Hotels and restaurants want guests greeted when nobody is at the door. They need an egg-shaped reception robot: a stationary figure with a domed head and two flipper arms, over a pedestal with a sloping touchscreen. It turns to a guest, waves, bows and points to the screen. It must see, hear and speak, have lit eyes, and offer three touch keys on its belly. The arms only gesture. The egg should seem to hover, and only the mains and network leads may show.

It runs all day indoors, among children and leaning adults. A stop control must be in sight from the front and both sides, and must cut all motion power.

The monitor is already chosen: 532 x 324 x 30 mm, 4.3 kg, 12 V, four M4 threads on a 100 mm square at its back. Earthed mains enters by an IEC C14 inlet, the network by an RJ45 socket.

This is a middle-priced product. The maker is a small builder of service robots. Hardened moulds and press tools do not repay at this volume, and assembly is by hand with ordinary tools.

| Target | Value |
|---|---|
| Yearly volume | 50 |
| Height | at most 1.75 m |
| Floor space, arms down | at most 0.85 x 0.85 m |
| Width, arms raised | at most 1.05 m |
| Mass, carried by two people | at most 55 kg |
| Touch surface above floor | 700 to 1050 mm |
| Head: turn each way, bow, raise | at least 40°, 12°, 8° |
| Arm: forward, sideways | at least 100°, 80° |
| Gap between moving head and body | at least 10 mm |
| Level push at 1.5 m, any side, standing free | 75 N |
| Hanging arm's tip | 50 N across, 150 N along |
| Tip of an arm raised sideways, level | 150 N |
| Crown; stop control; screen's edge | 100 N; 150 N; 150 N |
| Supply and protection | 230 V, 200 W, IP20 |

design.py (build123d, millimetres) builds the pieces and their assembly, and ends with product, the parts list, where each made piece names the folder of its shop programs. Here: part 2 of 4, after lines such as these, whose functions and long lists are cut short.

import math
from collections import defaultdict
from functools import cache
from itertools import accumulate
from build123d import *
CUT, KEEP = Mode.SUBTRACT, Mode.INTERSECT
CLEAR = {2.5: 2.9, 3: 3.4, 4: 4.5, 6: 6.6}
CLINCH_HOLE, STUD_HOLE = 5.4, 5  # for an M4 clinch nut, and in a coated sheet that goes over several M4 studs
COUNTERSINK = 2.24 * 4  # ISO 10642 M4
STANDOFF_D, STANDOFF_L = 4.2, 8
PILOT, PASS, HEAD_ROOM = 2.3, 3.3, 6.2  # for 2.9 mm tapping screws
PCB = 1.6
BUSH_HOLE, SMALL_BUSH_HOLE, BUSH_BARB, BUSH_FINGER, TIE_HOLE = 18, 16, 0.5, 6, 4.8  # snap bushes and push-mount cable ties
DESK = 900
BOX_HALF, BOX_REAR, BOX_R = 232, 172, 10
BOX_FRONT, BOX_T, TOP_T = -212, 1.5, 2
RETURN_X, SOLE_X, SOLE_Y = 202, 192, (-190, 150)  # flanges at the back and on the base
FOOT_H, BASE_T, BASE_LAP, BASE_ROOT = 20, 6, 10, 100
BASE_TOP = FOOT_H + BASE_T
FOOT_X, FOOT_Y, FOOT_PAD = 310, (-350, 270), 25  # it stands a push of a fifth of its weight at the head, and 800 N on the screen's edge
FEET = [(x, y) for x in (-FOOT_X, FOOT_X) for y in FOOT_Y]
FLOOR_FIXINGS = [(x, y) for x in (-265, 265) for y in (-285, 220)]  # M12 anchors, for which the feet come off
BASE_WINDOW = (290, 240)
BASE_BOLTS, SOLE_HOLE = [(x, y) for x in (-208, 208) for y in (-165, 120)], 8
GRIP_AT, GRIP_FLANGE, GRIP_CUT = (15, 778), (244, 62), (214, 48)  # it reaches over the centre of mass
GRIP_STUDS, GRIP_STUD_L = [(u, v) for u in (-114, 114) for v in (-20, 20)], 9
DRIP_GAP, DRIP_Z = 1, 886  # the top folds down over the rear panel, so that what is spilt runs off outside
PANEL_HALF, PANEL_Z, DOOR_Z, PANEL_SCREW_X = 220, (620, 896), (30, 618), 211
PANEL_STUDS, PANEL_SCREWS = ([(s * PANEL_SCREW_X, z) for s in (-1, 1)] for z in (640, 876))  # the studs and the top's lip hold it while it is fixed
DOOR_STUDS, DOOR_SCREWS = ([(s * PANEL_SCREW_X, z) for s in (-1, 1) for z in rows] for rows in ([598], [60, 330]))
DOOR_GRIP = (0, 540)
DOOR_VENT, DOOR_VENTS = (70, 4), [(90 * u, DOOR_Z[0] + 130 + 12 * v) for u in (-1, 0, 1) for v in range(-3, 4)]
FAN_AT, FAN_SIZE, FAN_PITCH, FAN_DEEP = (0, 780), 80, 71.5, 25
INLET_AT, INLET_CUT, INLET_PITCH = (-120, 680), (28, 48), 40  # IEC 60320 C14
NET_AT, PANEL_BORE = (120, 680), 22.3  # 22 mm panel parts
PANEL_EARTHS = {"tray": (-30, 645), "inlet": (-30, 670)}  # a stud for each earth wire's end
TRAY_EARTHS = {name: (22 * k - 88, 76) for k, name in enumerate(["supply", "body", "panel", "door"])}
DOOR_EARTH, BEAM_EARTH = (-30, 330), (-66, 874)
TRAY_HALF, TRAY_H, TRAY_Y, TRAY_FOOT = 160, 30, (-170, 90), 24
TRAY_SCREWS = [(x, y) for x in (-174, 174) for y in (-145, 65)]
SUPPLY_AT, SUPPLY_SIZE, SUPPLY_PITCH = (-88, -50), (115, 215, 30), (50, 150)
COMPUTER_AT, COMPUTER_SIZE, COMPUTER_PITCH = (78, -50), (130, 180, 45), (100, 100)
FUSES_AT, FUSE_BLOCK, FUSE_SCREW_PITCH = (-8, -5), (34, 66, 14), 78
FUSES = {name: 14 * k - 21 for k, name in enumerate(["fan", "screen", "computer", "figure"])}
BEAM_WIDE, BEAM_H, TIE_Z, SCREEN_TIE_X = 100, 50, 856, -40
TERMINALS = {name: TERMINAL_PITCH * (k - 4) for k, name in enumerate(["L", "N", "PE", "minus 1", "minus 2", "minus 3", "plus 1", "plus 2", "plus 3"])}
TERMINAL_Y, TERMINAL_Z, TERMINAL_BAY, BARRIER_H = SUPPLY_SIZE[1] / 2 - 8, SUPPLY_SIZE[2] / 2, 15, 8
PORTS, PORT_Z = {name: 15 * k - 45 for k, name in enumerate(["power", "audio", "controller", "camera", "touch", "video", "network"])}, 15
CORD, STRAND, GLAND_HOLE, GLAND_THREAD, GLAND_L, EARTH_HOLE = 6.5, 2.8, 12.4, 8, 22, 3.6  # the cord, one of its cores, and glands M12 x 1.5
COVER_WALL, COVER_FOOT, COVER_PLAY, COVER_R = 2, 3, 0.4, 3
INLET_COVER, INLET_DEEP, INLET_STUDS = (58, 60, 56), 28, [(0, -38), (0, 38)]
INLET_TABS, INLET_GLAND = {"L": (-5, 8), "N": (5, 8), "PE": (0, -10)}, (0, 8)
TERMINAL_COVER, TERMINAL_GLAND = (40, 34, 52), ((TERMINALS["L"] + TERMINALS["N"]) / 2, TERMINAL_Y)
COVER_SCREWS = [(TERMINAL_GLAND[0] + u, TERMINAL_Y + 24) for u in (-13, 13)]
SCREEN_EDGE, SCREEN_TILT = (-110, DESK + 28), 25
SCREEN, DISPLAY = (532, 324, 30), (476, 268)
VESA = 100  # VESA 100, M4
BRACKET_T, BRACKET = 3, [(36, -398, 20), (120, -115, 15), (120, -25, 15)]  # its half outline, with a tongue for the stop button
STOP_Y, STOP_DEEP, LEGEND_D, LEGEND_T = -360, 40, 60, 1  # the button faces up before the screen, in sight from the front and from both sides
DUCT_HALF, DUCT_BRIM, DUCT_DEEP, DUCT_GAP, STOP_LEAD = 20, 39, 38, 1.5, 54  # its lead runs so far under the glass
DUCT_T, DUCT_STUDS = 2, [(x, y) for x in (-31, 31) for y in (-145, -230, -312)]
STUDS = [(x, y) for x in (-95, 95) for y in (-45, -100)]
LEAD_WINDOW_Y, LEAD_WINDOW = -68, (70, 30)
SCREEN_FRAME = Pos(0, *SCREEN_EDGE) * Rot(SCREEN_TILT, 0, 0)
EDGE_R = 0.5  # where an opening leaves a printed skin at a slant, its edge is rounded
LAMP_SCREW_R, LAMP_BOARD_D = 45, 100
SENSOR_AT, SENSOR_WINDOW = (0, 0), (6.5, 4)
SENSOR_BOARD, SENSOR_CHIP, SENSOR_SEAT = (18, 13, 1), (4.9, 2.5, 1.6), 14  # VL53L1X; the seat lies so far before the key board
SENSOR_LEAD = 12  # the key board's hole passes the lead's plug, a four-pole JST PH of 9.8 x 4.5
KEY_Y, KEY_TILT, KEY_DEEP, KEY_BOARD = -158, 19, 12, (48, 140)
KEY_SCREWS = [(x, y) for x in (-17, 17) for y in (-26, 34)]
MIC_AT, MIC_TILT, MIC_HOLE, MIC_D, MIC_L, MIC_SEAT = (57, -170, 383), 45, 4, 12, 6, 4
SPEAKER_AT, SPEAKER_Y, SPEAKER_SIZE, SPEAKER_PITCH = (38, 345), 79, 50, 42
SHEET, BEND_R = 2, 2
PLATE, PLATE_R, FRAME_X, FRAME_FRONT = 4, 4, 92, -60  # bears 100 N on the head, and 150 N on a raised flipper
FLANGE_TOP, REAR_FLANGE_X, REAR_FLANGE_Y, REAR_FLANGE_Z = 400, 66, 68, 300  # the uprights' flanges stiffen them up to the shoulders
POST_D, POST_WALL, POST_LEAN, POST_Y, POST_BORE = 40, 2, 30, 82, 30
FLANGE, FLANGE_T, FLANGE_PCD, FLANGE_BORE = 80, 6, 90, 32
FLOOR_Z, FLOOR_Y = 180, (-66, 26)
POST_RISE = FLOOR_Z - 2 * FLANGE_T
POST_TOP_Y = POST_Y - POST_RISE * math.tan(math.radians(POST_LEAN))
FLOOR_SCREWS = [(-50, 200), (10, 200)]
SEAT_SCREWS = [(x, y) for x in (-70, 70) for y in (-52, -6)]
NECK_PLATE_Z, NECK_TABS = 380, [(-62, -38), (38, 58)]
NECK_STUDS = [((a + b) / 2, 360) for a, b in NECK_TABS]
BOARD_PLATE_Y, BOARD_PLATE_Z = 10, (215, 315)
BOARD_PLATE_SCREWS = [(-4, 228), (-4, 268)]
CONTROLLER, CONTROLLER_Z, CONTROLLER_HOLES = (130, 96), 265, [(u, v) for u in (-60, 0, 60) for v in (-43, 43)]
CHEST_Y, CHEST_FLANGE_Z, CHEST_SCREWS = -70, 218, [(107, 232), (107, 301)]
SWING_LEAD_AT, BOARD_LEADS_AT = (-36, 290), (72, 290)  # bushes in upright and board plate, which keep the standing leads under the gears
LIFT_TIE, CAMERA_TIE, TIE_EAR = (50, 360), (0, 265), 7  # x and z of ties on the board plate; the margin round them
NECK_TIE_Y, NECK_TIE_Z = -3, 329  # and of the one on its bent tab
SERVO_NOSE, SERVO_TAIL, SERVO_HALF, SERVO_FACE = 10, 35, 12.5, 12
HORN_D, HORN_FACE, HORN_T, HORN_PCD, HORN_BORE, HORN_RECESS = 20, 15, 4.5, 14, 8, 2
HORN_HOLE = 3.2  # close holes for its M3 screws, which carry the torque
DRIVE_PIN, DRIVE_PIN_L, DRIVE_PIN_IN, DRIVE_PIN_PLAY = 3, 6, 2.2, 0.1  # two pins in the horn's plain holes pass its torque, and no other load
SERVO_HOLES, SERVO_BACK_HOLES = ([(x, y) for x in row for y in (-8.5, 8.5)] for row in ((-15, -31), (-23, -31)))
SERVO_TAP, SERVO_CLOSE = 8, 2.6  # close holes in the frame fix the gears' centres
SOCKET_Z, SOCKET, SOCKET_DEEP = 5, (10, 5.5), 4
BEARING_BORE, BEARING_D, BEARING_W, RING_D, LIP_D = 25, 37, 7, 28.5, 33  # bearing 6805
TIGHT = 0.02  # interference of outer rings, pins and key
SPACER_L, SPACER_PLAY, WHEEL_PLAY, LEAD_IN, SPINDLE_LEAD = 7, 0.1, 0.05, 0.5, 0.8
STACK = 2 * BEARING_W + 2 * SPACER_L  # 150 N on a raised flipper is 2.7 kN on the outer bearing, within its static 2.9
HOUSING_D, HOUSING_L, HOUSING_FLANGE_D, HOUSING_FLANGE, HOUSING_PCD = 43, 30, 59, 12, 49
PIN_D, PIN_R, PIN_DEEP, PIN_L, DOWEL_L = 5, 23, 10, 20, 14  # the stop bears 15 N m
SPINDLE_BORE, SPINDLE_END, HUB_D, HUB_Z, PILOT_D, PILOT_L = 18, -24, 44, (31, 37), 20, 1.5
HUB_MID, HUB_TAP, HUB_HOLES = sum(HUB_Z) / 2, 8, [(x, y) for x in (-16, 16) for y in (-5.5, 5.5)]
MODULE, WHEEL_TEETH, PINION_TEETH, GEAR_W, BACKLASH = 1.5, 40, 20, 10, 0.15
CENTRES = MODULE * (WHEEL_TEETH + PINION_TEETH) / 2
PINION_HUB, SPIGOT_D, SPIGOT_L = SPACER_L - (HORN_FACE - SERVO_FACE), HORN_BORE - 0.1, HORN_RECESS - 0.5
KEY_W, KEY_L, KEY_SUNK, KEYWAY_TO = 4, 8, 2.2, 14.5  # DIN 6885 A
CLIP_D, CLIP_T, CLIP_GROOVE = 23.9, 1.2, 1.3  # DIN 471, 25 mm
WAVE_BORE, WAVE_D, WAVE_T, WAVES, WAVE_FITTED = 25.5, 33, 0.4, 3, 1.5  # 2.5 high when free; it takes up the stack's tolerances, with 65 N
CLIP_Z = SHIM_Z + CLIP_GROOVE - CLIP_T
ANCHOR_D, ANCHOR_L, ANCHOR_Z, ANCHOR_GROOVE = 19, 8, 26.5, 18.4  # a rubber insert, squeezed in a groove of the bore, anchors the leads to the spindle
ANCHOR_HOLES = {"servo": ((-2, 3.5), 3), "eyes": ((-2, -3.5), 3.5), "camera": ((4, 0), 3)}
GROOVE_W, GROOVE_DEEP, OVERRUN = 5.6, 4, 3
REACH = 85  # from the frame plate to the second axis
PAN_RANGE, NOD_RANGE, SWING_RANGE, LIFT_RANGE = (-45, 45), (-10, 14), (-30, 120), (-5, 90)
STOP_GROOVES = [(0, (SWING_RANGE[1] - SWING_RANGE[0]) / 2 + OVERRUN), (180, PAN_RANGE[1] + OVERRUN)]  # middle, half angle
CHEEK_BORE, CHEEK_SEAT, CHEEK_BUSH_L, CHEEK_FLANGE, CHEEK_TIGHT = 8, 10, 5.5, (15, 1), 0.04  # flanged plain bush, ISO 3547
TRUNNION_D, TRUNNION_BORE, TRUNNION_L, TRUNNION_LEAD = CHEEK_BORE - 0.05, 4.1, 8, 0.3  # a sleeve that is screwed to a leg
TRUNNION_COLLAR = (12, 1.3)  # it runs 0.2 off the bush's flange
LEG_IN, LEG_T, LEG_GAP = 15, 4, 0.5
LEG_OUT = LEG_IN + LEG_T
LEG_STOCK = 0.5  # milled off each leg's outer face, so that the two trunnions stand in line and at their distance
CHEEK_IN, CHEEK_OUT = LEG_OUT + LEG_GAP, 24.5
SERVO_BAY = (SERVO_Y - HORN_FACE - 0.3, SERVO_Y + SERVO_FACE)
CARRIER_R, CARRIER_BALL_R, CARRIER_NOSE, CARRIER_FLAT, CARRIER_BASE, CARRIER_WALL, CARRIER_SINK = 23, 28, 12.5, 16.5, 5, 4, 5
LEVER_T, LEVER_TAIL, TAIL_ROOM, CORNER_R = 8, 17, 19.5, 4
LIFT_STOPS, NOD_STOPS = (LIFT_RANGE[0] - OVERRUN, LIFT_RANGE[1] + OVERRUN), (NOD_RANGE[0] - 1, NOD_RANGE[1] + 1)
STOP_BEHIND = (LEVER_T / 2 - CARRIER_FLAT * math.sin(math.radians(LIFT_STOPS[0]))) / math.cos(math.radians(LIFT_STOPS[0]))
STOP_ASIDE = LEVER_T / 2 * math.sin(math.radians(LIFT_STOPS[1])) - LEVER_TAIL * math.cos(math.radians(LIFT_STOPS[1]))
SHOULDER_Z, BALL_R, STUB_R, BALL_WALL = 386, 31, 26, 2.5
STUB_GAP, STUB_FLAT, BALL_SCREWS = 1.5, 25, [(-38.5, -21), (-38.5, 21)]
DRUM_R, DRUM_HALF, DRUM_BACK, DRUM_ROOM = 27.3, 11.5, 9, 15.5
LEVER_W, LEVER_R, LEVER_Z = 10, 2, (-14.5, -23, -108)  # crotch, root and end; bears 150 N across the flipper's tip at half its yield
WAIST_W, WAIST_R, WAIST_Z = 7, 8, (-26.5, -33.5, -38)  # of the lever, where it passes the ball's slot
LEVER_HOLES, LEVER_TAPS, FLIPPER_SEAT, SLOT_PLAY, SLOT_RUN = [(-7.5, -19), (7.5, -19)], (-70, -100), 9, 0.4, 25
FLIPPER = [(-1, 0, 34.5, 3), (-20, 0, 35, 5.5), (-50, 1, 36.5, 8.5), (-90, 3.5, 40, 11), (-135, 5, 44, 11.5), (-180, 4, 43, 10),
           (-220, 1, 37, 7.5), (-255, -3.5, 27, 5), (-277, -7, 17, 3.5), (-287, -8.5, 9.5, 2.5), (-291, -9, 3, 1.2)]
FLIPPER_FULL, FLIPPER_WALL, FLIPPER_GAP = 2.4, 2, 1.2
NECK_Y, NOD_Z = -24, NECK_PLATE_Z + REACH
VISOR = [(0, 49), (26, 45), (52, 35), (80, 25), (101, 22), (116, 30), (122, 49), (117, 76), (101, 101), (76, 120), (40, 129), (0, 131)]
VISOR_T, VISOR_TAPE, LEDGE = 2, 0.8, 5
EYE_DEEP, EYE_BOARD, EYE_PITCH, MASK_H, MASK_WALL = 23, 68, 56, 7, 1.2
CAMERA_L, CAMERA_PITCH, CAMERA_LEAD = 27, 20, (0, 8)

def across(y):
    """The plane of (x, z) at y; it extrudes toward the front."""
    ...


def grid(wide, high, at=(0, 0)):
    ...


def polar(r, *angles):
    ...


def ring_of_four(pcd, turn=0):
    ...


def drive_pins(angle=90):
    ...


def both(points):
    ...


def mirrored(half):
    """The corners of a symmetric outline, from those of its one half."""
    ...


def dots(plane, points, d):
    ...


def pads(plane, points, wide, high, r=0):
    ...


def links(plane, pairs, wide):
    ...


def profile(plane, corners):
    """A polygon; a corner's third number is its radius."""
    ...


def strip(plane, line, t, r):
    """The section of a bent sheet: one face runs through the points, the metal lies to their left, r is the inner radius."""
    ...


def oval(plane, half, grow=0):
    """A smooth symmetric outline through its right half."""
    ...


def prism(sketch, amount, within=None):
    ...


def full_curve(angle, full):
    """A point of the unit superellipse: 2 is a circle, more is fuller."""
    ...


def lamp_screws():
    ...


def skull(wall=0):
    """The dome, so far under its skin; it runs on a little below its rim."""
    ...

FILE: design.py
# ================================================================ Arms

def ball_half(side):
    """The half on that side of y. The half on +y takes the screws' heads, inside the torso."""
    start, hub_end, inner = HOUSING_L - REACH, HUB_Z[1] - REACH, BALL_R - BALL_WALL
    with BuildSketch(Plane.XY) as wall:
        with BuildLine():
            meet, meet_in = -math.sqrt(BALL_R**2 - STUB_R**2), -math.sqrt(inner**2 - (STUB_R - BALL_WALL) ** 2)
            Polyline((meet, STUB_R), (start, STUB_R), (start, HUB_D / 2 + 0.1), (hub_end, HUB_D / 2 + 0.1), (hub_end + 1.5, STUB_R - BALL_WALL),
                     (meet_in, STUB_R - BALL_WALL))
            ThreePointArc((meet_in, STUB_R - BALL_WALL), (0, inner), (inner, 0))
            Line((inner, 0), (BALL_R, 0))
            ThreePointArc((BALL_R, 0), (0, BALL_R), (meet, STUB_R))
        make_face()
    with BuildPart() as half:
        revolve(wall.sketch.rotate(Axis.X, -90 * side), Axis.X, 180)
        stub = prism(dots(Plane.YZ, [(0, 0)], 2 * STUB_R - 1), start)
        add(prism(dots(across(0), BALL_SCREWS, 8), -side * STUB_R, stub))  # bosses
        extrude(dots(across(0), [(HUB_MID - REACH, 0)], CLEAR[3]), -side * BALL_R, mode=CUT)
        extrude(links(across(side * STUB_FLAT), [((start, 0), (HUB_MID - REACH, 0))], 7), -side * 5, mode=CUT)
        # the lever's slot is under 8 mm wide; the drum closes it before the lever, and behind the lever it runs on over 16 mm, so that nothing shears
        low, high = (angle - 90 for angle in LIFT_STOPS)
        ends = polar(2 * BALL_R, low, high)
        extrude(profile(across(0), [(0, 0), *polar(2 * BALL_R, low, (low + high) / 2, high)]), WAIST_W / 2 + SLOT_PLAY, both=True, mode=CUT)
        extrude(links(across(0), [((0, 0), end) for end in ends], LEVER_T + 2), WAIST_W / 2 + SLOT_PLAY, both=True, mode=CUT)
        extrude(pads(across(0), [(-SLOT_RUN / 2, -BALL_R)], SLOT_RUN, BALL_R), WAIST_W / 2 + SLOT_PLAY, both=True, mode=CUT)
        if side > 0:
            extrude(dots(across(0), BALL_SCREWS, 2.6), -STUB_R, mode=CUT)
            extrude(dots(across(3), BALL_SCREWS, 4.8), -STUB_R, mode=CUT)
        else:
            extrude(dots(across(0), BALL_SCREWS, 1.7), 8, mode=CUT)
    return half.part


def make_ball_cap():
    return ball_half(1)


def make_ball_cup():
    return ball_half(-1)


def make_lift_drum():  # rides on the lever and hides the servo behind the slot while the arm hangs
    far = DRUM_R + 5
    with BuildPart() as drum:
        Sphere(DRUM_R, rotation=(90, 0, 0))
        extrude(profile(Plane.XZ, [(-DRUM_BACK, -DRUM_ROOM), (-DRUM_BACK, -far), (far, -far), (far, DRUM_BACK), (DRUM_ROOM, DRUM_BACK),
                                   (DRUM_ROOM, -DRUM_ROOM, 10)]), DRUM_HALF, both=True, mode=KEEP)
        extrude(pads(Plane.XY, [(0.2, 0)], LEVER_T + 0.4, 2 * far), LEVER_Z[1] - 0.3, mode=CUT)
        extrude(pads(Plane.XY, [(0.2, 0)], LEVER_T + 0.4, LEVER_W + 2.6), -far, mode=CUT)
        extrude(dots(Plane.YZ, LEVER_HOLES, PASS), -far, mode=CUT)
        extrude(dots(Plane.YZ, LEVER_HOLES, PILOT), 11, mode=CUT)
    return drum.part


def lever():
    """A fork round the servo, whose legs and tails meet the carrier's stop blocks, with a stem for the flipper."""
    (crotch, root, end), (upper, lower, full), out = LEVER_Z, WAIST_Z, LEG_OUT + LEG_STOCK
    flank = [(LEG_IN, crotch, LEVER_R), (LEG_IN, LEVER_TAIL, 1), (out, LEVER_TAIL, 2.5), (out, LEG_STOCK - 19, 3), (-crotch, root, 3),
             (LEVER_W / 2 + 0.5, root, 1), (WAIST_W / 2, upper, WAIST_R), (WAIST_W / 2, lower, WAIST_R), (LEVER_W / 2, full, WAIST_R), (LEVER_W / 2, end, 2)]
    with BuildPart() as fork:
        extrude(profile(Plane.YZ, mirrored(flank)), LEVER_T / 2, both=True)
    return fork.part


def make_lever():
    with BuildPart() as part:
        add(lever())
        extrude(pads(Plane.XZ, [(0, 0)], 2 * LEVER_T, -3 * LEVER_Z[2]), LEG_OUT, both=True, mode=KEEP)
        extrude(dots(Plane.YZ, LEVER_HOLES, PASS), LEVER_T, both=True, mode=CUT)
        extrude(dots(Plane.XZ, [(0, 0)], 4), LEG_OUT, both=True, mode=CUT)
        extrude(dots(Plane.XZ, drive_pins(), DRIVE_PIN - TIGHT), -LEG_OUT, mode=CUT)
        extrude(dots(Plane.XZ, [(0, z) for z in LEVER_TAPS], 3), LEVER_W, both=True, mode=CUT)
    return part.part


def blade(rows, wall=0):
    with BuildPart() as part:
        for z, x, half, thick in rows:
            with BuildSketch(Plane.XY.offset(z)):
                with BuildLine():
                    around = [full_curve(angle, FLIPPER_FULL) for angle in range(0, 360, 15)]
                    add(Edge.make_spline([Vector(x + (thick - wall) * u, (half - 2 * wall) * v) for u, v in around], periodic=True,
                                         parameters=list(range(len(around) + 1))))
                make_face()
        loft()
    return part.part


def make_left_flipper():
    mouth, end, screws = FLIPPER[2][0], LEVER_Z[2] - 1, [(0, z) for z in LEVER_TAPS]
    with BuildPart() as room:
        add(blade(FLIPPER[2:8], FLIPPER_WALL))
        extrude(pads(Plane.XY.offset(mouth + 1), [(0, 0)], 40, 2 * FLIPPER_SEAT + 2), end - mouth, mode=CUT)
        extrude(links(across(0), [((x - HEAD_ROOM, z), (x, z)) for x, z in screws], HEAD_ROOM + 3), -60, mode=CUT)  # the screws' sleeves run into the inner wall
    with BuildPart() as flipper:
        add(blade(FLIPPER))
        Sphere(BALL_R + FLIPPER_GAP, rotation=(0, 90, 0), mode=CUT)
        add(room.part, mode=CUT)
        # the lever's socket; its screws and a way out for the powder lie in the rear edge
        extrude(pads(Plane.XY, [(0, -0.25)], LEVER_T + 0.6, LEVER_W + 0.5), end - 3, mode=CUT)
        extrude(dots(across(0), screws, CLEAR[3]), -60, mode=CUT)
        extrude(dots(across(FLIPPER_SEAT), screws, HEAD_ROOM), -60, mode=CUT)
        z, x = FLIPPER[7][:2]
        extrude(dots(across(0), [(x + 1, z + 8)], 4), -60, mode=CUT)
        skin, bores = flipper.faces().sort_by(SortBy.AREA)[-1], flipper.faces().filter_by(GeomType.CYLINDER).edges()
        fillet([e for e in skin.edges() if e in bores], EDGE_R)
    return flipper.part


def make_right_flipper():
    with BuildPart() as flipper:
        add(mirror(make_left_flipper(), Plane.XZ, mode=Mode.PRIVATE))
    return flipper.part


# ================================================================ Spindle unit

def make_bearing_housing():
    flange, body, seat, lip = HOUSING_FLANGE_D / 2, HOUSING_D / 2, (BEARING_D - TIGHT) / 2, LIP_D / 2
    with BuildPart() as housing:
        revolve(profile(Plane.XZ, [(seat + LEAD_IN, 0), (flange - LEAD_IN, 0), (flange, LEAD_IN), (flange, HOUSING_FLANGE), (body, HOUSING_FLANGE),
                                   (body, HOUSING_L - LEAD_IN),
                                   (body - LEAD_IN, HOUSING_L), (lip, HOUSING_L), (lip, STACK), (seat, STACK), (seat, LEAD_IN)]), Axis.Z)
        extrude(dots(Plane.XY, ring_of_four(HOUSING_PCD), 4), HOUSING_FLANGE, mode=CUT)
        extrude(dots(Plane.XY, polar(PIN_R, 0, 180), PIN_D - TIGHT), PIN_DEEP, mode=CUT)
        extrude(dots(Plane.XY, polar(PIN_R, 0, 180), PIN_D - 0.2), PIN_DEEP + 0.5, mode=CUT)
    return housing.part


def make_spindle():
    bore, seat, (low, high), groove = SPINDLE_BORE / 2, (BEARING_BORE + TIGHT / 2) / 2, HUB_Z, CLIP_Z
    with BuildPart() as spindle:
        revolve(profile(Plane.XZ, [(bore, SPINDLE_END + 1), (bore + 1, SPINDLE_END), (seat - SPINDLE_LEAD, SPINDLE_END), (seat, SPINDLE_END + SPINDLE_LEAD),
                                   (seat, groove - CLIP_GROOVE), (CLIP_D / 2, groove - CLIP_GROOVE),
                                   (CLIP_D / 2, groove), (seat, groove), (seat, STACK), (RING_D / 2, STACK), (RING_D / 2, low), (HUB_D / 2 - LEAD_IN, low),
                                   (HUB_D / 2, low + LEAD_IN),
                                   (HUB_D / 2, high - LEAD_IN), (HUB_D / 2 - LEAD_IN, high), (PILOT_D / 2, high), (PILOT_D / 2, high + PILOT_L),
                                   (bore + LEAD_IN, high + PILOT_L), (bore, high + PILOT_L - LEAD_IN)]), Axis.Z)
        extrude(dots(Plane.XY.offset(ANCHOR_Z), [(0, 0)], ANCHOR_GROOVE), ANCHOR_L, mode=CUT)
        extrude(dots(Plane.XY.offset(low), HUB_HOLES, 3), high - low, mode=CUT)
        for side in (-1, 1):
            extrude(dots(across(side * HUB_D / 2), [(0, HUB_MID)], 3), side * HUB_TAP, mode=CUT)
            extrude(dots(across(side * HUB_D / 2), [(0, HUB_MID)], 2.5), side * (HUB_TAP + 2), mode=CUT)
        extrude(key_shape(KEY_W - TIGHT), KEY_W, mode=CUT)
    return spindle.part


def key_shape(wide=KEY_W):
    z, straight = -SPACER_L - GEAR_W / 2, (KEY_L - KEY_W) / 2
    return links(Plane.YZ.offset(BEARING_BORE / 2 - KEY_SUNK), [((0, z - straight), (0, z + straight))], wide)


def tube(bore, d, long):
    with BuildPart() as part:
        with BuildSketch():
            Circle(d / 2)
            Circle(bore / 2, mode=CUT)
        extrude(amount=long)
    return part.part


def make_spacer():
    with BuildPart() as spacer:
        add(tube(BEARING_BORE + SPACER_PLAY, RING_D, SPACER_L))
        chamfer(spacer.faces().sort_by(Axis.Z)[-1].inner_wires()[0].edges(), LEAD_IN)
    return spacer.part


def teeth(count):
    """Involute teeth of 20 degrees, the first on +x."""
    pitch = MODULE * count / 2
    base, root, tip = pitch * math.cos(math.radians(20)), pitch - 1.25 * MODULE, pitch + MODULE
    involute = lambda r: math.tan(a := math.acos(min(base / r, 1))) - a
    half = lambda r: math.degrees((math.pi * MODULE - 2 * BACKLASH) / (4 * pitch) + involute(pitch) - involute(r))
    start = max(base, root + 0.3 * MODULE)
    radii = [start + (tip - start) * k / 4 for k in range(5)]
    foot = half(start) + math.degrees(0.25 * MODULE / root)
    with BuildSketch() as sketch:
        with BuildLine():
            for k in range(count):
                at = 360 * k / count
                for way in (-1, 1):
                    flank = Spline([polar(r, at + way * half(r))[0] for r in radii])
                    TangentArc(flank @ 0, polar(root, at + way * foot)[0], tangent=-(flank % 0))
                ThreePointArc(polar(tip, at - half(tip), at, at + half(tip)))
                ThreePointArc(polar(root, at + foot, at + 180 / count, at + 360 / count - foot))
        make_face()
    return sketch.sketch


def make_gear_wheel():
    with BuildPart() as wheel:
        extrude(teeth(WHEEL_TEETH), GEAR_W)
        extrude(dots(Plane.XY, [(0, 0)], BEARING_BORE + WHEEL_PLAY), GEAR_W, mode=CUT)
        chamfer(wheel.faces().sort_by(Axis.Z)[-1].inner_wires()[0].edges(), LEAD_IN)
        extrude(pads(Plane.XY, [(KEYWAY_TO / 2, 0)], KEYWAY_TO, KEY_W), GEAR_W, mode=CUT)
        with BuildSketch(Plane.XY.offset(GEAR_W)):  # the stop pin runs in the long groove at a shoulder, in the short one at the neck
            for middle, half in STOP_GROOVES:
                with BuildLine(mode=Mode.PRIVATE):
                    arc = CenterArc((0, 0), PIN_R, middle - half, 2 * half)
                SlotArc(arc, GROOVE_W)
        extrude(amount=-GROOVE_DEEP, mode=CUT)
    return wheel.part


def make_pinion():
    with BuildPart() as pinion:
        extrude(teeth(PINION_TEETH), GEAR_W)
        extrude(dots(Plane.XY.offset(GEAR_W), [(0, 0)], HORN_D), PINION_HUB)
        extrude(dots(Plane.XY.offset(GEAR_W + PINION_HUB), [(0, 0)], SPIGOT_D), SPIGOT_L)
        chamfer(pinion.edges().group_by(Axis.Z)[-1], LEAD_IN)
        extrude(dots(Plane.XY, ring_of_four(HORN_PCD), HORN_HOLE), GEAR_W + PINION_HUB, mode=CUT)
    return pinion.part


def carrier_outline():
    """Its turned shape as (radius, z), which fills the shoulder's stub and ball."""
    low, neck, nose = HUB_Z[1], REACH - math.sqrt(CARRIER_BALL_R**2 - CARRIER_R**2), REACH + CARRIER_NOSE
    return [(HUB_D / 2 - LEAD_IN, low), (CARRIER_R, low + 2), (CARRIER_R, neck), (math.sqrt(CARRIER_BALL_R**2 - CARRIER_NOSE**2), nose)]


def make_servo_carrier():  # a clevis: its cheeks bear the lever or the yoke, and their blocks stop it
    *shank, (tip, nose) = carrier_outline()
    low, floor, far, (horn, back) = HUB_Z[1], HUB_Z[1] + CARRIER_BASE, CARRIER_BALL_R + 2, SERVO_BAY
    screws, seat = [(v, REACH + u) for u, v in SERVO_BACK_HOLES], CHEEK_SEAT / 2
    with BuildPart() as carrier:
        with BuildSketch(Plane.XZ):
            with BuildLine():
                Polyline((tip, nose), (0, nose), (0, low), *shank)
                RadiusArc(shank[-1], (tip, nose), -CARRIER_BALL_R)
            make_face()
        revolve(axis=Axis.Z)
        extrude(pads(Plane.XY.offset(floor), both([(CARRIER_FLAT + far / 2, 0)]), far, 2 * far), nose - floor, mode=CUT)
        extrude(pads(Plane.XY.offset(floor), [(0, side * (CHEEK_OUT + far / 2)) for side in (-1, 1)], 2 * far, far), nose - floor, mode=CUT)
        extrude(profile(Plane.YZ, [(horn, floor, CORNER_R), (back, floor, CORNER_R), (back, nose), (horn, nose)]), far, both=True, mode=CUT)
        extrude(profile(Plane.YZ, mirrored([(CHEEK_IN, REACH - STOP_BEHIND), (CHEEK_IN, nose - 1), (CHEEK_IN + 1, nose)])), far, both=True, mode=CUT)
        extrude(profile(Plane.YZ.offset(-STOP_ASIDE), mirrored([(CHEEK_IN, REACH - TAIL_ROOM, CORNER_R), (CHEEK_IN, REACH)])), far, mode=CUT)
        extrude(dots(Plane.XY.offset(low), [(0, 0)], PILOT_D + 0.1), CARRIER_BASE + 1, mode=CUT)
        chamfer(carrier.faces().sort_by(Axis.Z)[0].inner_wires()[0].edges(), LEAD_IN)
        extrude(dots(Plane.XY.offset(low), HUB_HOLES, CLEAR[3]), CARRIER_BASE + 1, mode=CUT)
        revolve(profile(Plane.YZ.shift_origin((0, 0, REACH)), mirrored([(CHEEK_OUT - LEAD_IN, seat), (CHEEK_OUT, seat + LEAD_IN), (CHEEK_OUT, 0)])),
                Axis((0, 0, REACH), (0, 1, 0)), mode=CUT)
        extrude(dots(across(back), screws, CLEAR[2.5]), -far, mode=CUT)
        extrude(dots(across(back + CARRIER_WALL), screws, CARRIER_SINK), -far, mode=CUT)
    return carrier.part


def make_trunnion():  # its foot stands on the leg, at z = 0
    bore, r, (collar, thick) = TRUNNION_BORE / 2, TRUNNION_D / 2, TRUNNION_COLLAR
    with BuildPart() as trunnion:
        revolve(profile(Plane.XZ, [(bore, 0), (r - TRUNNION_LEAD, 0), (r, TRUNNION_LEAD), (r, TRUNNION_L - thick), (collar / 2, TRUNNION_L - thick),
                                   (collar / 2, TRUNNION_L), (COUNTERSINK / 2, TRUNNION_L), (bore, TRUNNION_L + bore - COUNTERSINK / 2)]), Axis.Z)
    return trunnion.part


# ================================================================ Frame and post

def unit_frame(side):
    """The outer face of the plate under a spindle unit: a shoulder's for side 1 and -1, the neck's for 0."""
    if side:
        return Plane((side * FRAME_X, 0, SHOULDER_Z), x_dir=(0, 0, 1), z_dir=(side, 0, 0))
    return Plane((0, NECK_Y, NECK_PLATE_Z), x_dir=(0, -1, 0), z_dir=(0, 0, 1))


def pin_angle(side):
    """Where the stop pin stands: in the middle of its groove at the middle of the range."""
    return -side * sum(SWING_RANGE) / 2 if side else STOP_GROOVES[1][0]


def drive_servo(side):
    return Pos(-CENTRES, 0, SERVO_FACE) * Rot(0, 0, -90 * (side or 1))


def drive_holes(side):
    return [tuple((drive_servo(side) * Pos(*p)).position)[:2] for p in SERVO_HOLES]


def unit_holes(side):
    turn = pin_angle(side)
    with BuildSketch(unit_frame(side)) as sketch:
        Circle(LIP_D / 2)
        for points, d in [(ring_of_four(HOUSING_PCD, turn), CLEAR[4]), (polar(PIN_R, turn, turn + 180), PIN_D + 0.2), ([(-CENTRES, 0)], HORN_D + 2),
                          (drive_holes(side), SERVO_CLOSE)]:
            with Locations(*points):
                Circle(d / 2)
    return sketch.sketch


def make_left_upright():
    face, inner = Plane.YZ.offset(FRAME_X), FRAME_X - PLATE
    top, rear = SHOULDER_Z + HOUSING_FLANGE_D / 2 + 1, NECK_TABS[1][1]
    with BuildPart() as upright:
        extrude(profile(face, [(FRAME_FRONT, FLOOR_Z, 4), (FLOOR_Y[1], FLOOR_Z, 4), (rear, REAR_FLANGE_Z - 5, 20), (rear, FLANGE_TOP + 4, 4), (12, top, 40),
                               (-12, top, 40), (FRAME_FRONT, FLANGE_TOP + 4, 4)]), -PLATE)
        for low, line in [(CHEST_FLANGE_Z, [(inner, FRAME_FRONT + 5), (inner, CHEST_Y), (CHEST_SCREWS[0][0] + 8, CHEST_Y)]),
                          (REAR_FLANGE_Z, [(FRAME_X, rear - 5), (FRAME_X, REAR_FLANGE_Y), (REAR_FLANGE_X, REAR_FLANGE_Y)])]:
            extrude(strip(Plane.XY.offset(low), line, PLATE, PLATE_R), FLANGE_TOP - low)
        extrude(unit_holes(1), -PLATE, mode=CUT)
        extrude(dots(face, FLOOR_SCREWS + NECK_STUDS + BOARD_PLATE_SCREWS, CLEAR[4]), -PLATE, mode=CUT)
        extrude(dots(face, [SWING_LEAD_AT], BUSH_HOLE), -PLATE, mode=CUT)
        extrude(dots(across(CHEST_Y), CHEST_SCREWS, CLEAR[4]), -PLATE, mode=CUT)
    return upright.part


def make_right_upright():
    with BuildPart() as upright:
        add(mirror(make_left_upright(), Plane.YZ, mode=Mode.PRIVATE))
    return upright.part


def make_floor_plate():
    x, top, level = FRAME_X - PLATE, FLOOR_SCREWS[0][1] + 10, Plane.XY.offset(FLOOR_Z)
    with BuildPart() as plate:
        extrude(strip(across(FLOOR_Y[1]), [(-x, top), (-x, FLOOR_Z), (x, FLOOR_Z), (x, top)], PLATE, PLATE_R), FLOOR_Y[1] - FLOOR_Y[0])
        extrude(dots(level, [(0, POST_TOP_Y)], POST_BORE), PLATE, mode=CUT)
        extrude(dots(level, [(u, POST_TOP_Y + v) for u, v in ring_of_four(FLANGE_PCD)], CLEAR[6]), PLATE, mode=CUT)
        extrude(dots(level, SEAT_SCREWS, PASS), PLATE, mode=CUT)
        extrude(dots(Plane.YZ, FLOOR_SCREWS, CLINCH_HOLE), x, both=True, mode=CUT)
    return plate.part


def make_neck_plate():
    x, low, level = FRAME_X - PLATE, NECK_STUDS[0][1] - 10, Plane.XY.offset(NECK_PLATE_Z)
    front, rear = NECK_TABS[0][0], NECK_TABS[1][1]
    with BuildPart() as plate:
        extrude(strip(across(rear), [(x, low), (x, NECK_PLATE_Z), (-x, NECK_PLATE_Z), (-x, low)], PLATE, PLATE_R), rear - front)
        extrude(pads(level, both([(x, 0)]), 84, NECK_TABS[1][0] - NECK_TABS[0][1], 8), -40, mode=CUT)  # room for the shoulders' wheels and leads
        extrude(unit_holes(0), -PLATE, mode=CUT)
        extrude(dots(Plane.YZ, NECK_STUDS, 4), x, both=True, mode=CUT)
    return plate.part


def make_board_plate():
    x, (low, high), front = FRAME_X - PLATE, BOARD_PLATE_Z, BOARD_PLATE_SCREWS[0][0] - 9
    face, (ear_x, ear_z) = across(BOARD_PLATE_Y), LIFT_TIE
    ear = [(-2 * TIE_EAR, high), (2 * TIE_EAR, high), (TIE_EAR, ear_z + TIE_EAR, 5), (-TIE_EAR, ear_z + TIE_EAR, 5)]
    with BuildPart() as plate:
        extrude(strip(Plane.XY.offset(low), [(x, front), (x, BOARD_PLATE_Y), (-x, BOARD_PLATE_Y), (-x, front)], SHEET, BEND_R), high - low)
        for side in (-1, 1):  # two ears and a tab hold the leads right before the spindles
            extrude(profile(face, [(side * ear_x + u, *rest) for u, *rest in ear]), SHEET)
        extrude(strip(Plane.YZ, [(BOARD_PLATE_Y, high), (BOARD_PLATE_Y, NECK_TIE_Z), (NECK_TIE_Y - TIE_EAR, NECK_TIE_Z)], SHEET, BEND_R), TIE_EAR, both=True)
        extrude(dots(Plane.XY.offset(NECK_TIE_Z), [(0, NECK_TIE_Y)], TIE_HOLE), -SHEET, mode=CUT)
        extrude(dots(face, [*both([LIFT_TIE]), CAMERA_TIE], TIE_HOLE), SHEET, mode=CUT)
        extrude(dots(face, both([BOARD_LEADS_AT]), SMALL_BUSH_HOLE), SHEET, mode=CUT)
        extrude(dots(face, [(u, CONTROLLER_Z + v) for u, v in CONTROLLER_HOLES], STANDOFF_D), SHEET, mode=CUT)
        extrude(dots(Plane.YZ, BOARD_PLATE_SCREWS, CLINCH_HOLE), x, both=True, mode=CUT)
    return plate.part


def make_post():
    lean = math.radians(POST_LEAN)
    with BuildPart() as post:
        with BuildSketch():
            Circle(POST_D / 2)
            Circle(POST_D / 2 - POST_WALL, mode=CUT)
        extrude(amount=POST_RISE, both=True)
        for way in (-1, 1):
            split(bisect_by=Plane((0, 0, way * POST_RISE / 2 / math.cos(lean)), z_dir=(0, -way * math.sin(lean), -way * math.cos(lean))))
    return post.part


def make_post_flange():
    with BuildPart() as flange:
        extrude(pads(Plane.XY, [(0, 0)], FLANGE, FLANGE, 8), FLANGE_T)
        extrude(dots(Plane.XY, [(0, 0)], FLANGE_BORE), FLANGE_T, mode=CUT)
        extrude(dots(Plane.XY, ring_of_four(FLANGE_PCD), 6), FLANGE_T, mode=CUT)
    return flange.part


# ================================================================ Pedestal

def slope_z(y, under):
    """The height at y of the plane that lies so far under the screen's glass."""
    tilt = math.radians(SCREEN_TILT)
    return SCREEN_EDGE[1] + (y - SCREEN_EDGE[0]) * math.tan(tilt) - under / math.cos(tilt)


def slope_y(z, under):
    return SCREEN_EDGE[0] + (z - slope_z(SCREEN_EDGE[0], under)) / math.tan(math.radians(SCREEN_TILT))


def grip_holes(plane, at):
    with BuildSketch(plane) as sketch:
        with Locations(at):
            RectangleRounded(*GRIP_CUT, 4)
            with Locations(*GRIP_STUDS):
                Circle(CLEAR[4] / 2)
    return sketch.sketch

def make_pedestal_body():
    under, top, knee = SCREEN[2] + BRACKET_T + TOP_T, DESK - TOP_T, BOX_FRONT + BOX_R + 1
    corners = [(-RETURN_X, BOX_REAR), (-BOX_HALF, BOX_REAR), (-BOX_HALF, BOX_FRONT), (BOX_HALF, BOX_FRONT), (BOX_HALF, BOX_REAR), (RETURN_X, BOX_REAR)]
    low, brow = BASE_TOP + 2, slope_z(BOX_FRONT, under)
    with BuildPart() as body:
        extrude(strip(Plane.XY.offset(low), corners, BOX_T, BOX_R - BOX_T), top - low)
        extrude(profile(Plane.YZ, [(BOX_FRONT - 5, brow), (knee, brow), (knee, slope_z(knee, under)), (slope_y(top, under), top, BOX_R - TOP_T), (0, top),
                                   (0, DESK), (BOX_FRONT - 5, DESK)]), 300, both=True, mode=CUT)
        # soles on the base plate, with reliefs at their ends
        extrude(pads(Plane.YZ, [(sum(SOLE_Y) / 2, low)], SOLE_Y[1] - SOLE_Y[0] + 6, 12, 1.4), 300, both=True, mode=CUT)
        for side in (-1, 1):
            line = [(side * SOLE_X, BASE_TOP), (side * BOX_HALF, BASE_TOP), (side * BOX_HALF, BASE_TOP + 20)]
            extrude(strip(across(SOLE_Y[1]), line[::side], BOX_T, BEND_R), SOLE_Y[1] - SOLE_Y[0])
        extrude(dots(Plane.XY.offset(BASE_TOP), BASE_BOLTS, SOLE_HOLE), BOX_T, mode=CUT)
        extrude(grip_holes(Plane.YZ, GRIP_AT), 300, both=True, mode=CUT)
        extrude(dots(across(BOX_FRONT), [(0, slope_z(BOX_FRONT, STOP_LEAD))], SMALL_BUSH_HOLE), -BOX_T, mode=CUT)
        extrude(dots(across(BOX_REAR), PANEL_SCREWS + DOOR_SCREWS, CLINCH_HOLE), BOX_T, mode=CUT)
        extrude(dots(across(BOX_REAR), PANEL_STUDS + DOOR_STUDS, 4), BOX_T, mode=CUT)
    return body.part


def post_holes(plane, bore):
    with BuildSketch(plane) as sketch:
        with Locations((0, POST_Y)):
            Circle(bore / 2)
            with Locations(*ring_of_four(FLANGE_PCD)):
                Circle(CLEAR[6] / 2)
    return sketch.sketch


def vesa_holes():
    return grid(VESA, VESA, (0, -SCREEN[1] / 2))


def make_pedestal_top():
    under = SCREEN[2] + BRACKET_T
    slope, front, lip = Plane(SCREEN_FRAME).offset(-under), BOX_FRONT - 2, BOX_REAR + BOX_T + DRIP_GAP + TOP_T
    with BuildPart() as top:
        extrude(strip(Plane.YZ, [(BOX_REAR, DESK), (slope_y(DESK, under), DESK), (front, slope_z(front, under))], TOP_T, BOX_R - TOP_T), BOX_HALF, both=True)
        ends = top.edges().filter_by(lambda e: abs(e.length - TOP_T) < 0.01).group_by(Axis.Y)
        fillet(ends[0] + ends[-1], BOX_R)
        extrude(strip(Plane.YZ, [(lip, DRIP_Z), (lip, DESK), (BOX_REAR - BOX_R, DESK)], TOP_T, BEND_R), BOX_HALF - BOX_R, both=True)
        extrude(post_holes(Plane.XY.offset(DESK), FLANGE_BORE), -TOP_T, mode=CUT)
        # under the screen
        extrude(dots(slope, STUDS, STUD_HOLE), -TOP_T, mode=CUT)
        extrude(dots(slope, vesa_holes()[1::2], 12), -TOP_T, mode=CUT)
        extrude(pads(slope, [(0, LEAD_WINDOW_Y)], *LEAD_WINDOW, 8), -TOP_T, mode=CUT)
    return top.part


def make_top_beam():  # stiffens the top under the post
    top, a, b = DESK - TOP_T, POST_Y - BEAM_WIDE / 2, POST_Y + BEAM_WIDE / 2
    with BuildPart() as beam:
        extrude(strip(Plane.YZ, [(b, top - BEAM_H), (b, top), (a, top), (a, top - BEAM_H)], TOP_T, BEND_R), BOX_HALF - BOX_T - 0.2, both=True)
        extrude(post_holes(Plane.XY.offset(top), POST_BORE), -TOP_T, mode=CUT)
        extrude(dots(across(a), [(SCREEN_TIE_X, TIE_Z)], TIE_HOLE), -TOP_T, mode=CUT)
        extrude(dots(across(b), [(0, TIE_Z)], TIE_HOLE), TOP_T, mode=CUT)
        extrude(dots(across(b), [BEAM_EARTH], 4), TOP_T, mode=CUT)
    return beam.part


def make_base_plate():  # a toe at each corner
    def toe(way, edge, y):
        x, pad, r = BOX_HALF + BASE_LAP, FOOT_PAD, FOOT_PAD - 5
        edge += way * BASE_LAP
        return [(x - BASE_ROOT, edge, 60), (FOOT_X - pad, y + way * pad, r), (FOOT_X + pad, y + way * pad, r), (FOOT_X + pad, y - way * pad, r),
                (x, edge - way * BASE_ROOT, 60)]

    half = toe(-1, BOX_FRONT, FOOT_Y[0]) + toe(1, BOX_REAR, FOOT_Y[1])[::-1]
    with BuildPart() as base:
        extrude(profile(Plane.XY, mirrored(half)), BASE_T)
        extrude(pads(Plane.XY, [(0, sum(TRAY_Y) / 2)], *BASE_WINDOW, 20), BASE_T, mode=CUT)
        extrude(dots(Plane.XY, FLOOR_FIXINGS, 13), BASE_T, mode=CUT)
        extrude(dots(Plane.XY, FEET + BASE_BOLTS, 6), BASE_T, mode=CUT)
        extrude(dots(Plane.XY, TRAY_SCREWS, 4), BASE_T, mode=CUT)
    return base.part


def fuse_screws():
    return [(FUSES_AT[0], FUSES_AT[1] + s * FUSE_SCREW_PITCH / 2) for s in (-1, 1)]


def cover_screws():
    return [(SUPPLY_AT[0] + u, SUPPLY_AT[1] + v) for u, v in COVER_SCREWS]


def make_tray():
    x, under = TRAY_HALF, TRAY_H - BOX_T
    with BuildPart() as tray:
        extrude(strip(across(TRAY_Y[1]), [(-x - TRAY_FOOT, 0), (-x, 0), (-x, under), (x, under), (x, 0), (x + TRAY_FOOT, 0)], BOX_T, BEND_R),
                TRAY_Y[1] - TRAY_Y[0])
        extrude(dots(Plane.XY, TRAY_SCREWS + grid(*SUPPLY_PITCH, SUPPLY_AT) + grid(*COMPUTER_PITCH, COMPUTER_AT), CLEAR[4]), TRAY_H, mode=CUT)
        extrude(dots(Plane.XY, fuse_screws() + cover_screws(), CLINCH_HOLE), TRAY_H, mode=CUT)
        extrude(dots(Plane.XY, TRAY_EARTHS.values(), 4), TRAY_H, mode=CUT)
    return tray.part


def make_rear_panel():
    with BuildPart() as panel:
        extrude(pads(Plane.XZ, [(0, sum(PANEL_Z) / 2)], 2 * PANEL_HALF, PANEL_Z[1] - PANEL_Z[0], 4), -BOX_T)
        for points, d in [(PANEL_SCREWS + grid(FAN_PITCH, FAN_PITCH, FAN_AT), CLEAR[4]), (PANEL_STUDS, STUD_HOLE), ([FAN_AT], FAN_SIZE - 4), ([NET_AT], PANEL_BORE),
                          ([*PANEL_EARTHS.values(), *((INLET_AT[0] + u, INLET_AT[1] + v) for u, v in INLET_STUDS)], 4),
                          ([(INLET_AT[0] + s * INLET_PITCH / 2, INLET_AT[1]) for s in (-1, 1)], CLEAR[3])]:
            extrude(dots(Plane.XZ, points, d), -BOX_T, mode=CUT)
        extrude(pads(Plane.XZ, [INLET_AT], *INLET_CUT, 1), -BOX_T, mode=CUT)
    return panel.part


def make_service_door():
    with BuildPart() as door:
        extrude(pads(Plane.XZ, [(0, sum(DOOR_Z) / 2)], 2 * PANEL_HALF, DOOR_Z[1] - DOOR_Z[0], 4), -BOX_T)
        extrude(dots(Plane.XZ, DOOR_STUDS + DOOR_SCREWS, CLEAR[4]), -BOX_T, mode=CUT)
        extrude(grip_holes(Plane.XZ, DOOR_GRIP), -BOX_T, mode=CUT)
        extrude(dots(Plane.XZ, [DOOR_EARTH], 4), -BOX_T, mode=CUT)
        with BuildSketch(Plane.XZ):  # the fan draws its air in here
            with Locations(*DOOR_VENTS):
                SlotOverall(*DOOR_VENT)
        extrude(amount=-BOX_T, mode=CUT)
    return door.part


def make_screen_bracket():
    with BuildPart() as bracket:
        extrude(profile(Plane.XY, mirrored(BRACKET)), BRACKET_T)
        extrude(dots(Plane.XY, vesa_holes(), CLEAR[4]), BRACKET_T, mode=CUT)
        extrude(dots(Plane.XY, STUDS + DUCT_STUDS, 4), BRACKET_T, mode=CUT)
        extrude(dots(Plane.XY, [(0, STOP_Y)], PANEL_BORE), BRACKET_T, mode=CUT)
        extrude(pads(Plane.XY, [(0, LEAD_WINDOW_Y)], *LEAD_WINDOW, 8), BRACKET_T, mode=CUT)
    return bracket.part


def make_stop_duct():  # a hat section under the bracket's tongue, which stiffens it and shuts in the switch and its lead
    tilt, under, bend = math.radians(SCREEN_TILT), SCREEN[2] + BRACKET_T, BEND_R + DUCT_T + 0.5
    end = lambda deep: (BOX_FRONT - DUCT_GAP - SCREEN_EDGE[0] - (under + deep) * math.sin(tilt)) / math.cos(tilt)
    nose, low = STOP_Y - DUCT_HALF, DUCT_DEEP + DUCT_T
    with BuildPart() as duct:
        extrude(strip(across(0), mirrored([(DUCT_BRIM, 0), (DUCT_HALF, 0), (DUCT_HALF, -DUCT_DEEP)]), DUCT_T, BEND_R), -nose)
        extrude(strip(Plane.YZ, [(STOP_Y, -DUCT_DEEP), (nose - BEND_R - 0.5, -DUCT_DEEP), (nose - BEND_R - 0.5, -0.5)], DUCT_T, BEND_R), DUCT_HALF - BEND_R, both=True)
        extrude(profile(Plane.YZ, [(0, 0), (end(bend), 0), (end(bend), -bend), (end(low), bend - low), (end(low), -low), (0, -low)]), DUCT_BRIM, both=True, mode=CUT)
        extrude(dots(Plane.XY, DUCT_STUDS, STUD_HOLE), -DUCT_T, mode=CUT)
    return duct.part


def make_inlet_cover():  # its rim lies on the rear panel, at z = 0
    wide, high, deep = INLET_COVER
    with BuildPart() as cover:
        extrude(pads(Plane.XY, [(0, 0)], wide, high, COVER_R), deep)
        extrude(links(Plane.XY, [INLET_STUDS], 16), COVER_FOOT)
        extrude(pads(Plane.XY, [(0, 0)], wide - 2 * COVER_WALL, high - 2 * COVER_WALL, COVER_R - COVER_WALL), deep - COVER_WALL, mode=CUT)
        extrude(dots(Plane.XY, INLET_STUDS, CLEAR[4]), COVER_FOOT, mode=CUT)
        extrude(dots(Plane.XY, [INLET_GLAND], GLAND_HOLE), deep, mode=CUT)
        extrude(dots(Plane.XY, [INLET_TABS["PE"]], EARTH_HOLE), deep, mode=CUT)
    return cover.part


def make_terminal_cover():  # over L, N and PE, in the supply's coordinates
    (wide, long, high), (x, y), end = TERMINAL_COVER, TERMINAL_GLAND, SUPPLY_SIZE[1] / 2 + COVER_PLAY
    with BuildPart() as cover:
        extrude(pads(Plane.XY, [(x, y)], wide, long, COVER_R), high)
        extrude(pads(Plane.XY, [(x, COVER_SCREWS[0][1] - 5)], wide, 24, COVER_R), COVER_FOOT)
        extrude(pads(Plane.XY, [(x, y)], wide - 2 * COVER_WALL, long - 2 * COVER_WALL, COVER_R - COVER_WALL), high - COVER_WALL, mode=CUT)
        extrude(pads(Plane.XY, [(0, 0)], SUPPLY_SIZE[0], 2 * end), SUPPLY_SIZE[2] + COVER_PLAY, mode=CUT)
        # a partition reaches down to the barrier before the first 12 V terminal
        extrude(pads(Plane.XY.offset(high), [(x + (wide - COVER_WALL) / 2, end - TERMINAL_BAY / 2)], COVER_WALL, TERMINAL_BAY),
                TERMINAL_Z + BARRIER_H + COVER_PLAY - high)
        extrude(dots(Plane.XY, COVER_SCREWS, CLEAR[4]), COVER_FOOT, mode=CUT)
        extrude(dots(Plane.XY, [TERMINAL_GLAND], GLAND_HOLE), high, mode=CUT)
        extrude(dots(Plane.XY, [(TERMINALS["PE"], y)], EARTH_HOLE), high, mode=CUT)
    return cover.part


# ================================================================ Boards

def bare_board(outline, holes):
    with BuildPart() as board:
        extrude(outline, PCB)
        extrude(dots(Plane.XY, holes, 3.2), PCB, mode=CUT)
    return board.part


def make_controller_board():
    return bare_board(pads(Plane.XY, [(0, 0)], *CONTROLLER, 3), CONTROLLER_HOLES)


def make_eye_board():
    return bare_board(pads(Plane.XY, [(0, 0)], EYE_BOARD, EYE_BOARD, 6), grid(EYE_PITCH, EYE_PITCH))


def make_lamp_board():
    return bare_board(dots(Plane.XY, [(0, 0)], LAMP_BOARD_D), lamp_screws())


def make_key_board():
    with BuildPart() as board:
        add(bare_board(pads(Plane.XY, [(0, 0)], *KEY_BOARD, 3), KEY_SCREWS))
        extrude(dots(Plane.XY, [SENSOR_AT], SENSOR_LEAD), PCB, mode=CUT)
    return board.part


# ================================================================ Bought parts

def screw(d, long, head, socket):
    """head: its outline as (radius, z)."""
    with BuildPart() as part:
        revolve(profile(Plane.XZ, [(0, -long), (0.38 * d, -long), (d / 2, 0.12 * d - long), (d / 2, 0), *head, (0, head[-1][1])]), Axis.Z)
        with BuildSketch(Plane.XY.offset(head[-1][1])):
            RegularPolygon(socket / 2, 6, major_radius=False)
        extrude(amount=-0.55 * head[-1][1], mode=CUT)
    return part.part


def cap_screw(d, long):  # ISO 4762
    r, socket = {3: (2.75, 2.5), 6: (5, 5)}[d]
    return screw(d, long, [(r, 0), (r, 0.9 * d), (0.9 * r, d)], socket)


def button_screw(d, long):  # ISO 7380
    return screw(d, long, [(0.95 * d, 0), (0.95 * d, 0.08 * d), (0.75 * d, 0.35 * d), (0.42 * d, 0.55 * d)], {2.5: 1.5, 3: 2, 4: 2.5}[d])


def countersunk_screw(long):  # ISO 10642 M4
    r = COUNTERSINK / 2
    with BuildPart() as part:
        revolve(profile(Plane.XZ, [(0, -long), (1.6, -long), (2, 0.4 - long), (2, 2 - r), (r, 0), (0, 0)]), Axis.Z)
        with BuildSketch():
            RegularPolygon(1.25, 6, major_radius=False)
        extrude(amount=-1.5, mode=CUT)
    return part.part


def tapping_screw(d, long):
    with BuildPart() as part:
        revolve(profile(Plane.XZ, [(0, -long), (0.1 * d, -long), (d / 2, 0.8 * d - long), (d / 2, 0), (0.95 * d, 0), (0.95 * d, 0.48 * d), (0.62 * d, 0.83 * d),
                                   (0, 0.83 * d)]), Axis.Z)
        for wide, high in ((0.9 * d, 0.22 * d), (0.22 * d, 0.9 * d)):
            extrude(pads(Plane.XY.offset(0.4 * d), [(0, 0)], wide, high), d, mode=CUT)
    return part.part


def nut(d, flats, high):
    with BuildPart() as part:
        with BuildSketch():
            RegularPolygon(flats / 2, 6, major_radius=False)
            Circle(d / 2, mode=CUT)
        extrude(amount=high)
    return part.part


def lock_nut(d, flats, high):  # ISO 10511
    with BuildPart() as part:
        add(nut(d, flats, 0.8 * d))
        revolve(profile(Plane.XZ, [(d / 2, 0.8 * d), (0.47 * flats, 0.8 * d), (0.4 * flats, high), (d / 2, high)]), Axis.Z)
    return part.part


def clinch_nut():  # M4
    with BuildPart() as part:
        revolve(profile(Plane.XZ, [(2, -0.9), (CLINCH_HOLE / 2, -0.9), (CLINCH_HOLE / 2, 0), (3.95, 0), (3.95, 2), (2, 2)]), Axis.Z)
    return part.part


def heat_set_insert():
    with BuildPart() as part:
        revolve(profile(Plane.XZ, [(2, 0), (2.5, 0), (2.5, -6), (2, -6)]), Axis.Z)
    return part.part


def pin(d, long):
    with BuildPart() as part:
        extrude(dots(Plane.XY, [(0, 0)], d), long)
        chamfer(part.edges().group_by(Axis.Z)[-1], 0.4)
    return part.part


def cheek_bush():
    (d, thick), bore, r = CHEEK_FLANGE, CHEEK_BORE / 2, (CHEEK_SEAT + CHEEK_TIGHT) / 2
    end = thick - CHEEK_BUSH_L
    with BuildPart() as bush:
        revolve(profile(Plane.XZ, [(bore, end), (r - 0.2, end), (r, end + 0.6), (r, 0), (d / 2, 0), (d / 2, thick), (bore, thick, 0.8)]), Axis.Z)
    return bush.part


def wave_washer():
    """Its crests stand 0.2 into the wheel and the shim that squeeze it."""
    def wave(r):
        rise = lambda angle: (WAVE_FITTED - WAVE_T) / 2 + ((WAVE_FITTED - WAVE_T) / 2 + 0.2) * math.cos(math.radians(WAVES * angle))
        return Edge.make_spline([Vector(*polar(r, angle)[0], rise(angle)) for angle in range(0, 360, 10)], periodic=True, parameters=list(range(37)))

    return Solid.extrude(Face.make_surface_from_curves(wave(WAVE_BORE / 2), wave(WAVE_D / 2)), (0, 0, WAVE_T))


def circlip():
    with BuildPart() as clip:
        extrude(dots(Plane.XY, [(0, 0)], CLIP_D + 6), CLIP_T)
        extrude(pads(Plane.XY, [(CLIP_D / 2 + 2, 0)], 5, 11, 2), CLIP_T)
        extrude(dots(Plane.XY, [(0, 0)], CLIP_D), CLIP_T, mode=CUT)
        extrude(dots(Plane.XY, [(CLIP_D / 2 + 2.2, y) for y in (-3.2, 3.2)], 2), CLIP_T, mode=CUT)
        extrude(pads(Plane.XY, [(CLIP_D / 2, 0)], 12, 2), CLIP_T, mode=CUT)
    return clip.part


def snap_bush(hole, grip, rim):
    """Two barbed fingers, rooted at its far end, spring out behind a wall so thick."""
    r, barb = hole / 2 - 0.1, -grip - 0.2
    root = barb - BUSH_FINGER + 0.4
    with BuildPart() as fingers:
        revolve(profile(Plane.XZ, [(r - 1, barb), (hole / 2 + BUSH_BARB, barb), (r, root), (r - 1, root)]), Axis.Z)
        extrude(pads(Plane.XY, [(0, 0)], 2 * hole, 5), root, mode=KEEP)
    with BuildPart() as bush:
        revolve(profile(Plane.XZ, [(r - 1, root - 1.5), (r, root - 1.5), (r, 0), (r + rim, 0), (r + rim, 0.8), (r - 1, 0.8, 0.7)]), Axis.Z)
        extrude(pads(Plane.XY.offset(barb + 0.6), [(0, 0)], 2 * hole, 6.2), root - barb - 0.6, mode=CUT)
        add(fingers.part)
    return bush.part


def tie_height(loop):
    return 2.4 + loop / 2


def cable_tie(loop):
    """Drawn tight round a bundle that runs along x; its arrowhead snaps into a 2 mm sheet."""
    r, barb = TIE_HOLE / 2 - 0.1, -SHEET - 0.2
    with BuildPart() as tie:
        revolve(profile(Plane.XZ, [(0, -7), (1.5, -7), (r + BUSH_BARB, barb), (r, barb), (r, 0), (4.5, 0), (4.5, 2), (0, 2)]), Axis.Z)
        extrude(pads(Plane.XY.offset(0.5), [(0, 0)], 2, 6), -6.5, mode=CUT)
        extrude(dots(Plane.YZ, [(0, tie_height(loop))], loop + 2), 2, both=True)
        extrude(dots(Plane.YZ, [(0, tie_height(loop))], loop), 5, both=True, mode=CUT)
    return tie.part


def lead_anchor():
    """Slit from each hole to its rim, for leads that have their plugs on; the slits close in the groove"""
    with BuildPart() as anchor:
        extrude(dots(Plane.XY, [(0, 0)], ANCHOR_D), ANCHOR_L)
        for at, d in ANCHOR_HOLES.values():
            extrude(dots(Plane.XY, [at], d), ANCHOR_L, mode=CUT)
    return anchor.part


def gland():
    with BuildPart() as part:
        add(nut(CORD, 15, 3.5))
        revolve(profile(Plane.XZ, [(CORD / 2, -GLAND_THREAD), (6, -GLAND_THREAD), (6, 5.5), (8.4, 5.5), (8.4, 16), (6, GLAND_L), (CORD / 2, GLAND_L)]), Axis.Z)
    return part.part


def microphone():
    """Two ribs of its rubber boot grip the seat."""
    r = MIC_D / 2 - 0.2
    ribs = [corner for z in (1.5, MIC_L - 1.5) for corner in ((r, z - 0.8), (MIC_D / 2 + 0.5, z), (r, z + 0.8))]
    with BuildPart() as part:
        revolve(profile(Plane.XZ, [(0, 0), (r, 0), *ribs, (r, MIC_L), (0, MIC_L)]), Axis.Z)
    return part.part


def fuse_block():
    wide, long, high = FUSE_BLOCK
    with BuildPart() as block:
        extrude(pads(Plane.XY, [(0, 0)], wide, long, 2), high)
        extrude(pads(Plane.XY, [(0, 0)], 14, FUSE_SCREW_PITCH + 12, 5), 3)
        extrude(pads(Plane.XY.offset(high), [(0, y) for y in FUSES.values()], 11, 4, 1), 9)
        extrude(pads(Plane.XY.offset(high), [(wide / 2 - 5, y) for y in FUSES.values()] + [(5 - wide / 2, 0)], 1.6, 6.3), 7)
        extrude(dots(Plane.XY, [(0, s * FUSE_SCREW_PITCH / 2) for s in (-1, 1)], CLEAR[4]), 3, mode=CUT)
    return block.part


def keyed(plane, wide, high):
    """A socket's outline; its cut corner lets the plug in one way only."""
    u, v = wide / 2, high / 2
    return profile(plane, [(-u, -v), (u, -v), (u, v - 1.5), (u - 1.5, v), (-u, v)])


def plug(size, deep, out, entry):
    with BuildPart() as part:
        extrude(keyed(Plane.XY, size[0] + TIGHT, size[1] + TIGHT), -deep)
        extrude(pads(Plane.XY, [(0, 0)], size[0] + 1, size[1] + 1, 1), out)
        extrude(pads(Plane.XY, [(0, 0)], size[0] - 4, entry, 1), out + deep, both=True, mode=CUT)
    return part.part


def servo_socket(side):
    return Plane((-SERVO_TAIL, 0, side * SOCKET_Z), x_dir=(0, 1, 0), z_dir=(-1, 0, 0))


def port(name):
    return Plane((PORTS[name], COMPUTER_SIZE[1] / 2, PORT_Z), x_dir=(-1, 0, 0), z_dir=(0, 1, 0))


def servo_case():
    with BuildPart() as case:
        extrude(profile(Plane.XY, [(SERVO_NOSE, -SERVO_HALF, 6), (SERVO_NOSE, SERVO_HALF, 6), (-SERVO_TAIL, SERVO_HALF, 2), (-SERVO_TAIL, -SERVO_HALF, 2)]),
                SERVO_FACE, both=True)
        extrude(dots(Plane.XY, [(0, 0)], 6.1), -SERVO_FACE, mode=CUT)
        extrude(dots(Plane.XY.offset(HORN_T - HORN_FACE + 0.1), [(0, 0)], HORN_D + 0.6), -HORN_T, mode=CUT)
        for side, holes in ((-1, SERVO_HOLES), (1, SERVO_BACK_HOLES)):
            extrude(dots(Plane.XY.offset(side * SERVO_FACE), holes, 2.5), -side * SERVO_TAP, mode=CUT)
            extrude(keyed(servo_socket(side), *SOCKET), -SOCKET_DEEP, mode=CUT)
    return case.part


def servo_output():
    face = Plane.XY.offset(-HORN_FACE)
    with BuildPart() as output:
        extrude(dots(face, [(0, 0)], 6), HORN_FACE - 0.1)
        extrude(dots(face, [(0, 0)], HORN_D), HORN_T)
        extrude(dots(face, [(0, 0)], HORN_BORE), HORN_RECESS, mode=CUT)
        extrude(dots(face, ring_of_four(HORN_PCD), 3), HORN_T, mode=CUT)
        extrude(dots(face, drive_pins(), DRIVE_PIN + DRIVE_PIN_PLAY), HORN_T, mode=CUT)
    return output.part


def camera():
    with BuildPart() as part:
        extrude(pads(Plane.XY, [(0, 0)], 30, 30, 3), 12)
        extrude(dots(Plane.XY, [(0, 0)], 14), CAMERA_L)
        extrude(dots(Plane.XY.offset(CAMERA_L), [(0, 0)], 8), -1, mode=CUT)
        extrude(dots(Plane.XY, both([(CAMERA_PITCH / 2, 0)]), 3), 6, mode=CUT)
    return part.part


def distance_sensor():
    """Its chip looks toward -z."""
    with BuildPart() as part:
        extrude(pads(Plane.XY, [(0, 0)], *SENSOR_BOARD[:2]), SENSOR_BOARD[2])
        extrude(pads(Plane.XY, [(0, 0)], *SENSOR_CHIP[:2]), -SENSOR_CHIP[2])
    return part.part


def visor_tape():
    with BuildPart() as tape:
        extrude(oval(across(0), VISOR, -0.4), 150)
        extrude(oval(across(0), VISOR, 0.6 - LEDGE), 150, mode=CUT)
        add(skull(VISOR_T), mode=KEEP)
        add(skull(VISOR_T + VISOR_TAPE), mode=CUT)
    return tape.part


def speaker():
    with BuildPart() as part:
        extrude(pads(Plane.XY, [(0, 0)], SPEAKER_SIZE, SPEAKER_SIZE, 4), 2)
        revolve(profile(Plane.XZ, [(0, 1), (23, 1), (23, 3), (14, 11), (16, 11), (16, 19), (0, 19)]), Axis.Z)
        revolve(profile(Plane.XZ, [(0, 0), (22, 0), (7, 8), (0, 6)]), Axis.Z, mode=CUT)
        extrude(dots(Plane.XY, grid(SPEAKER_PITCH, SPEAKER_PITCH), PASS), 2, mode=CUT)
    return part.part
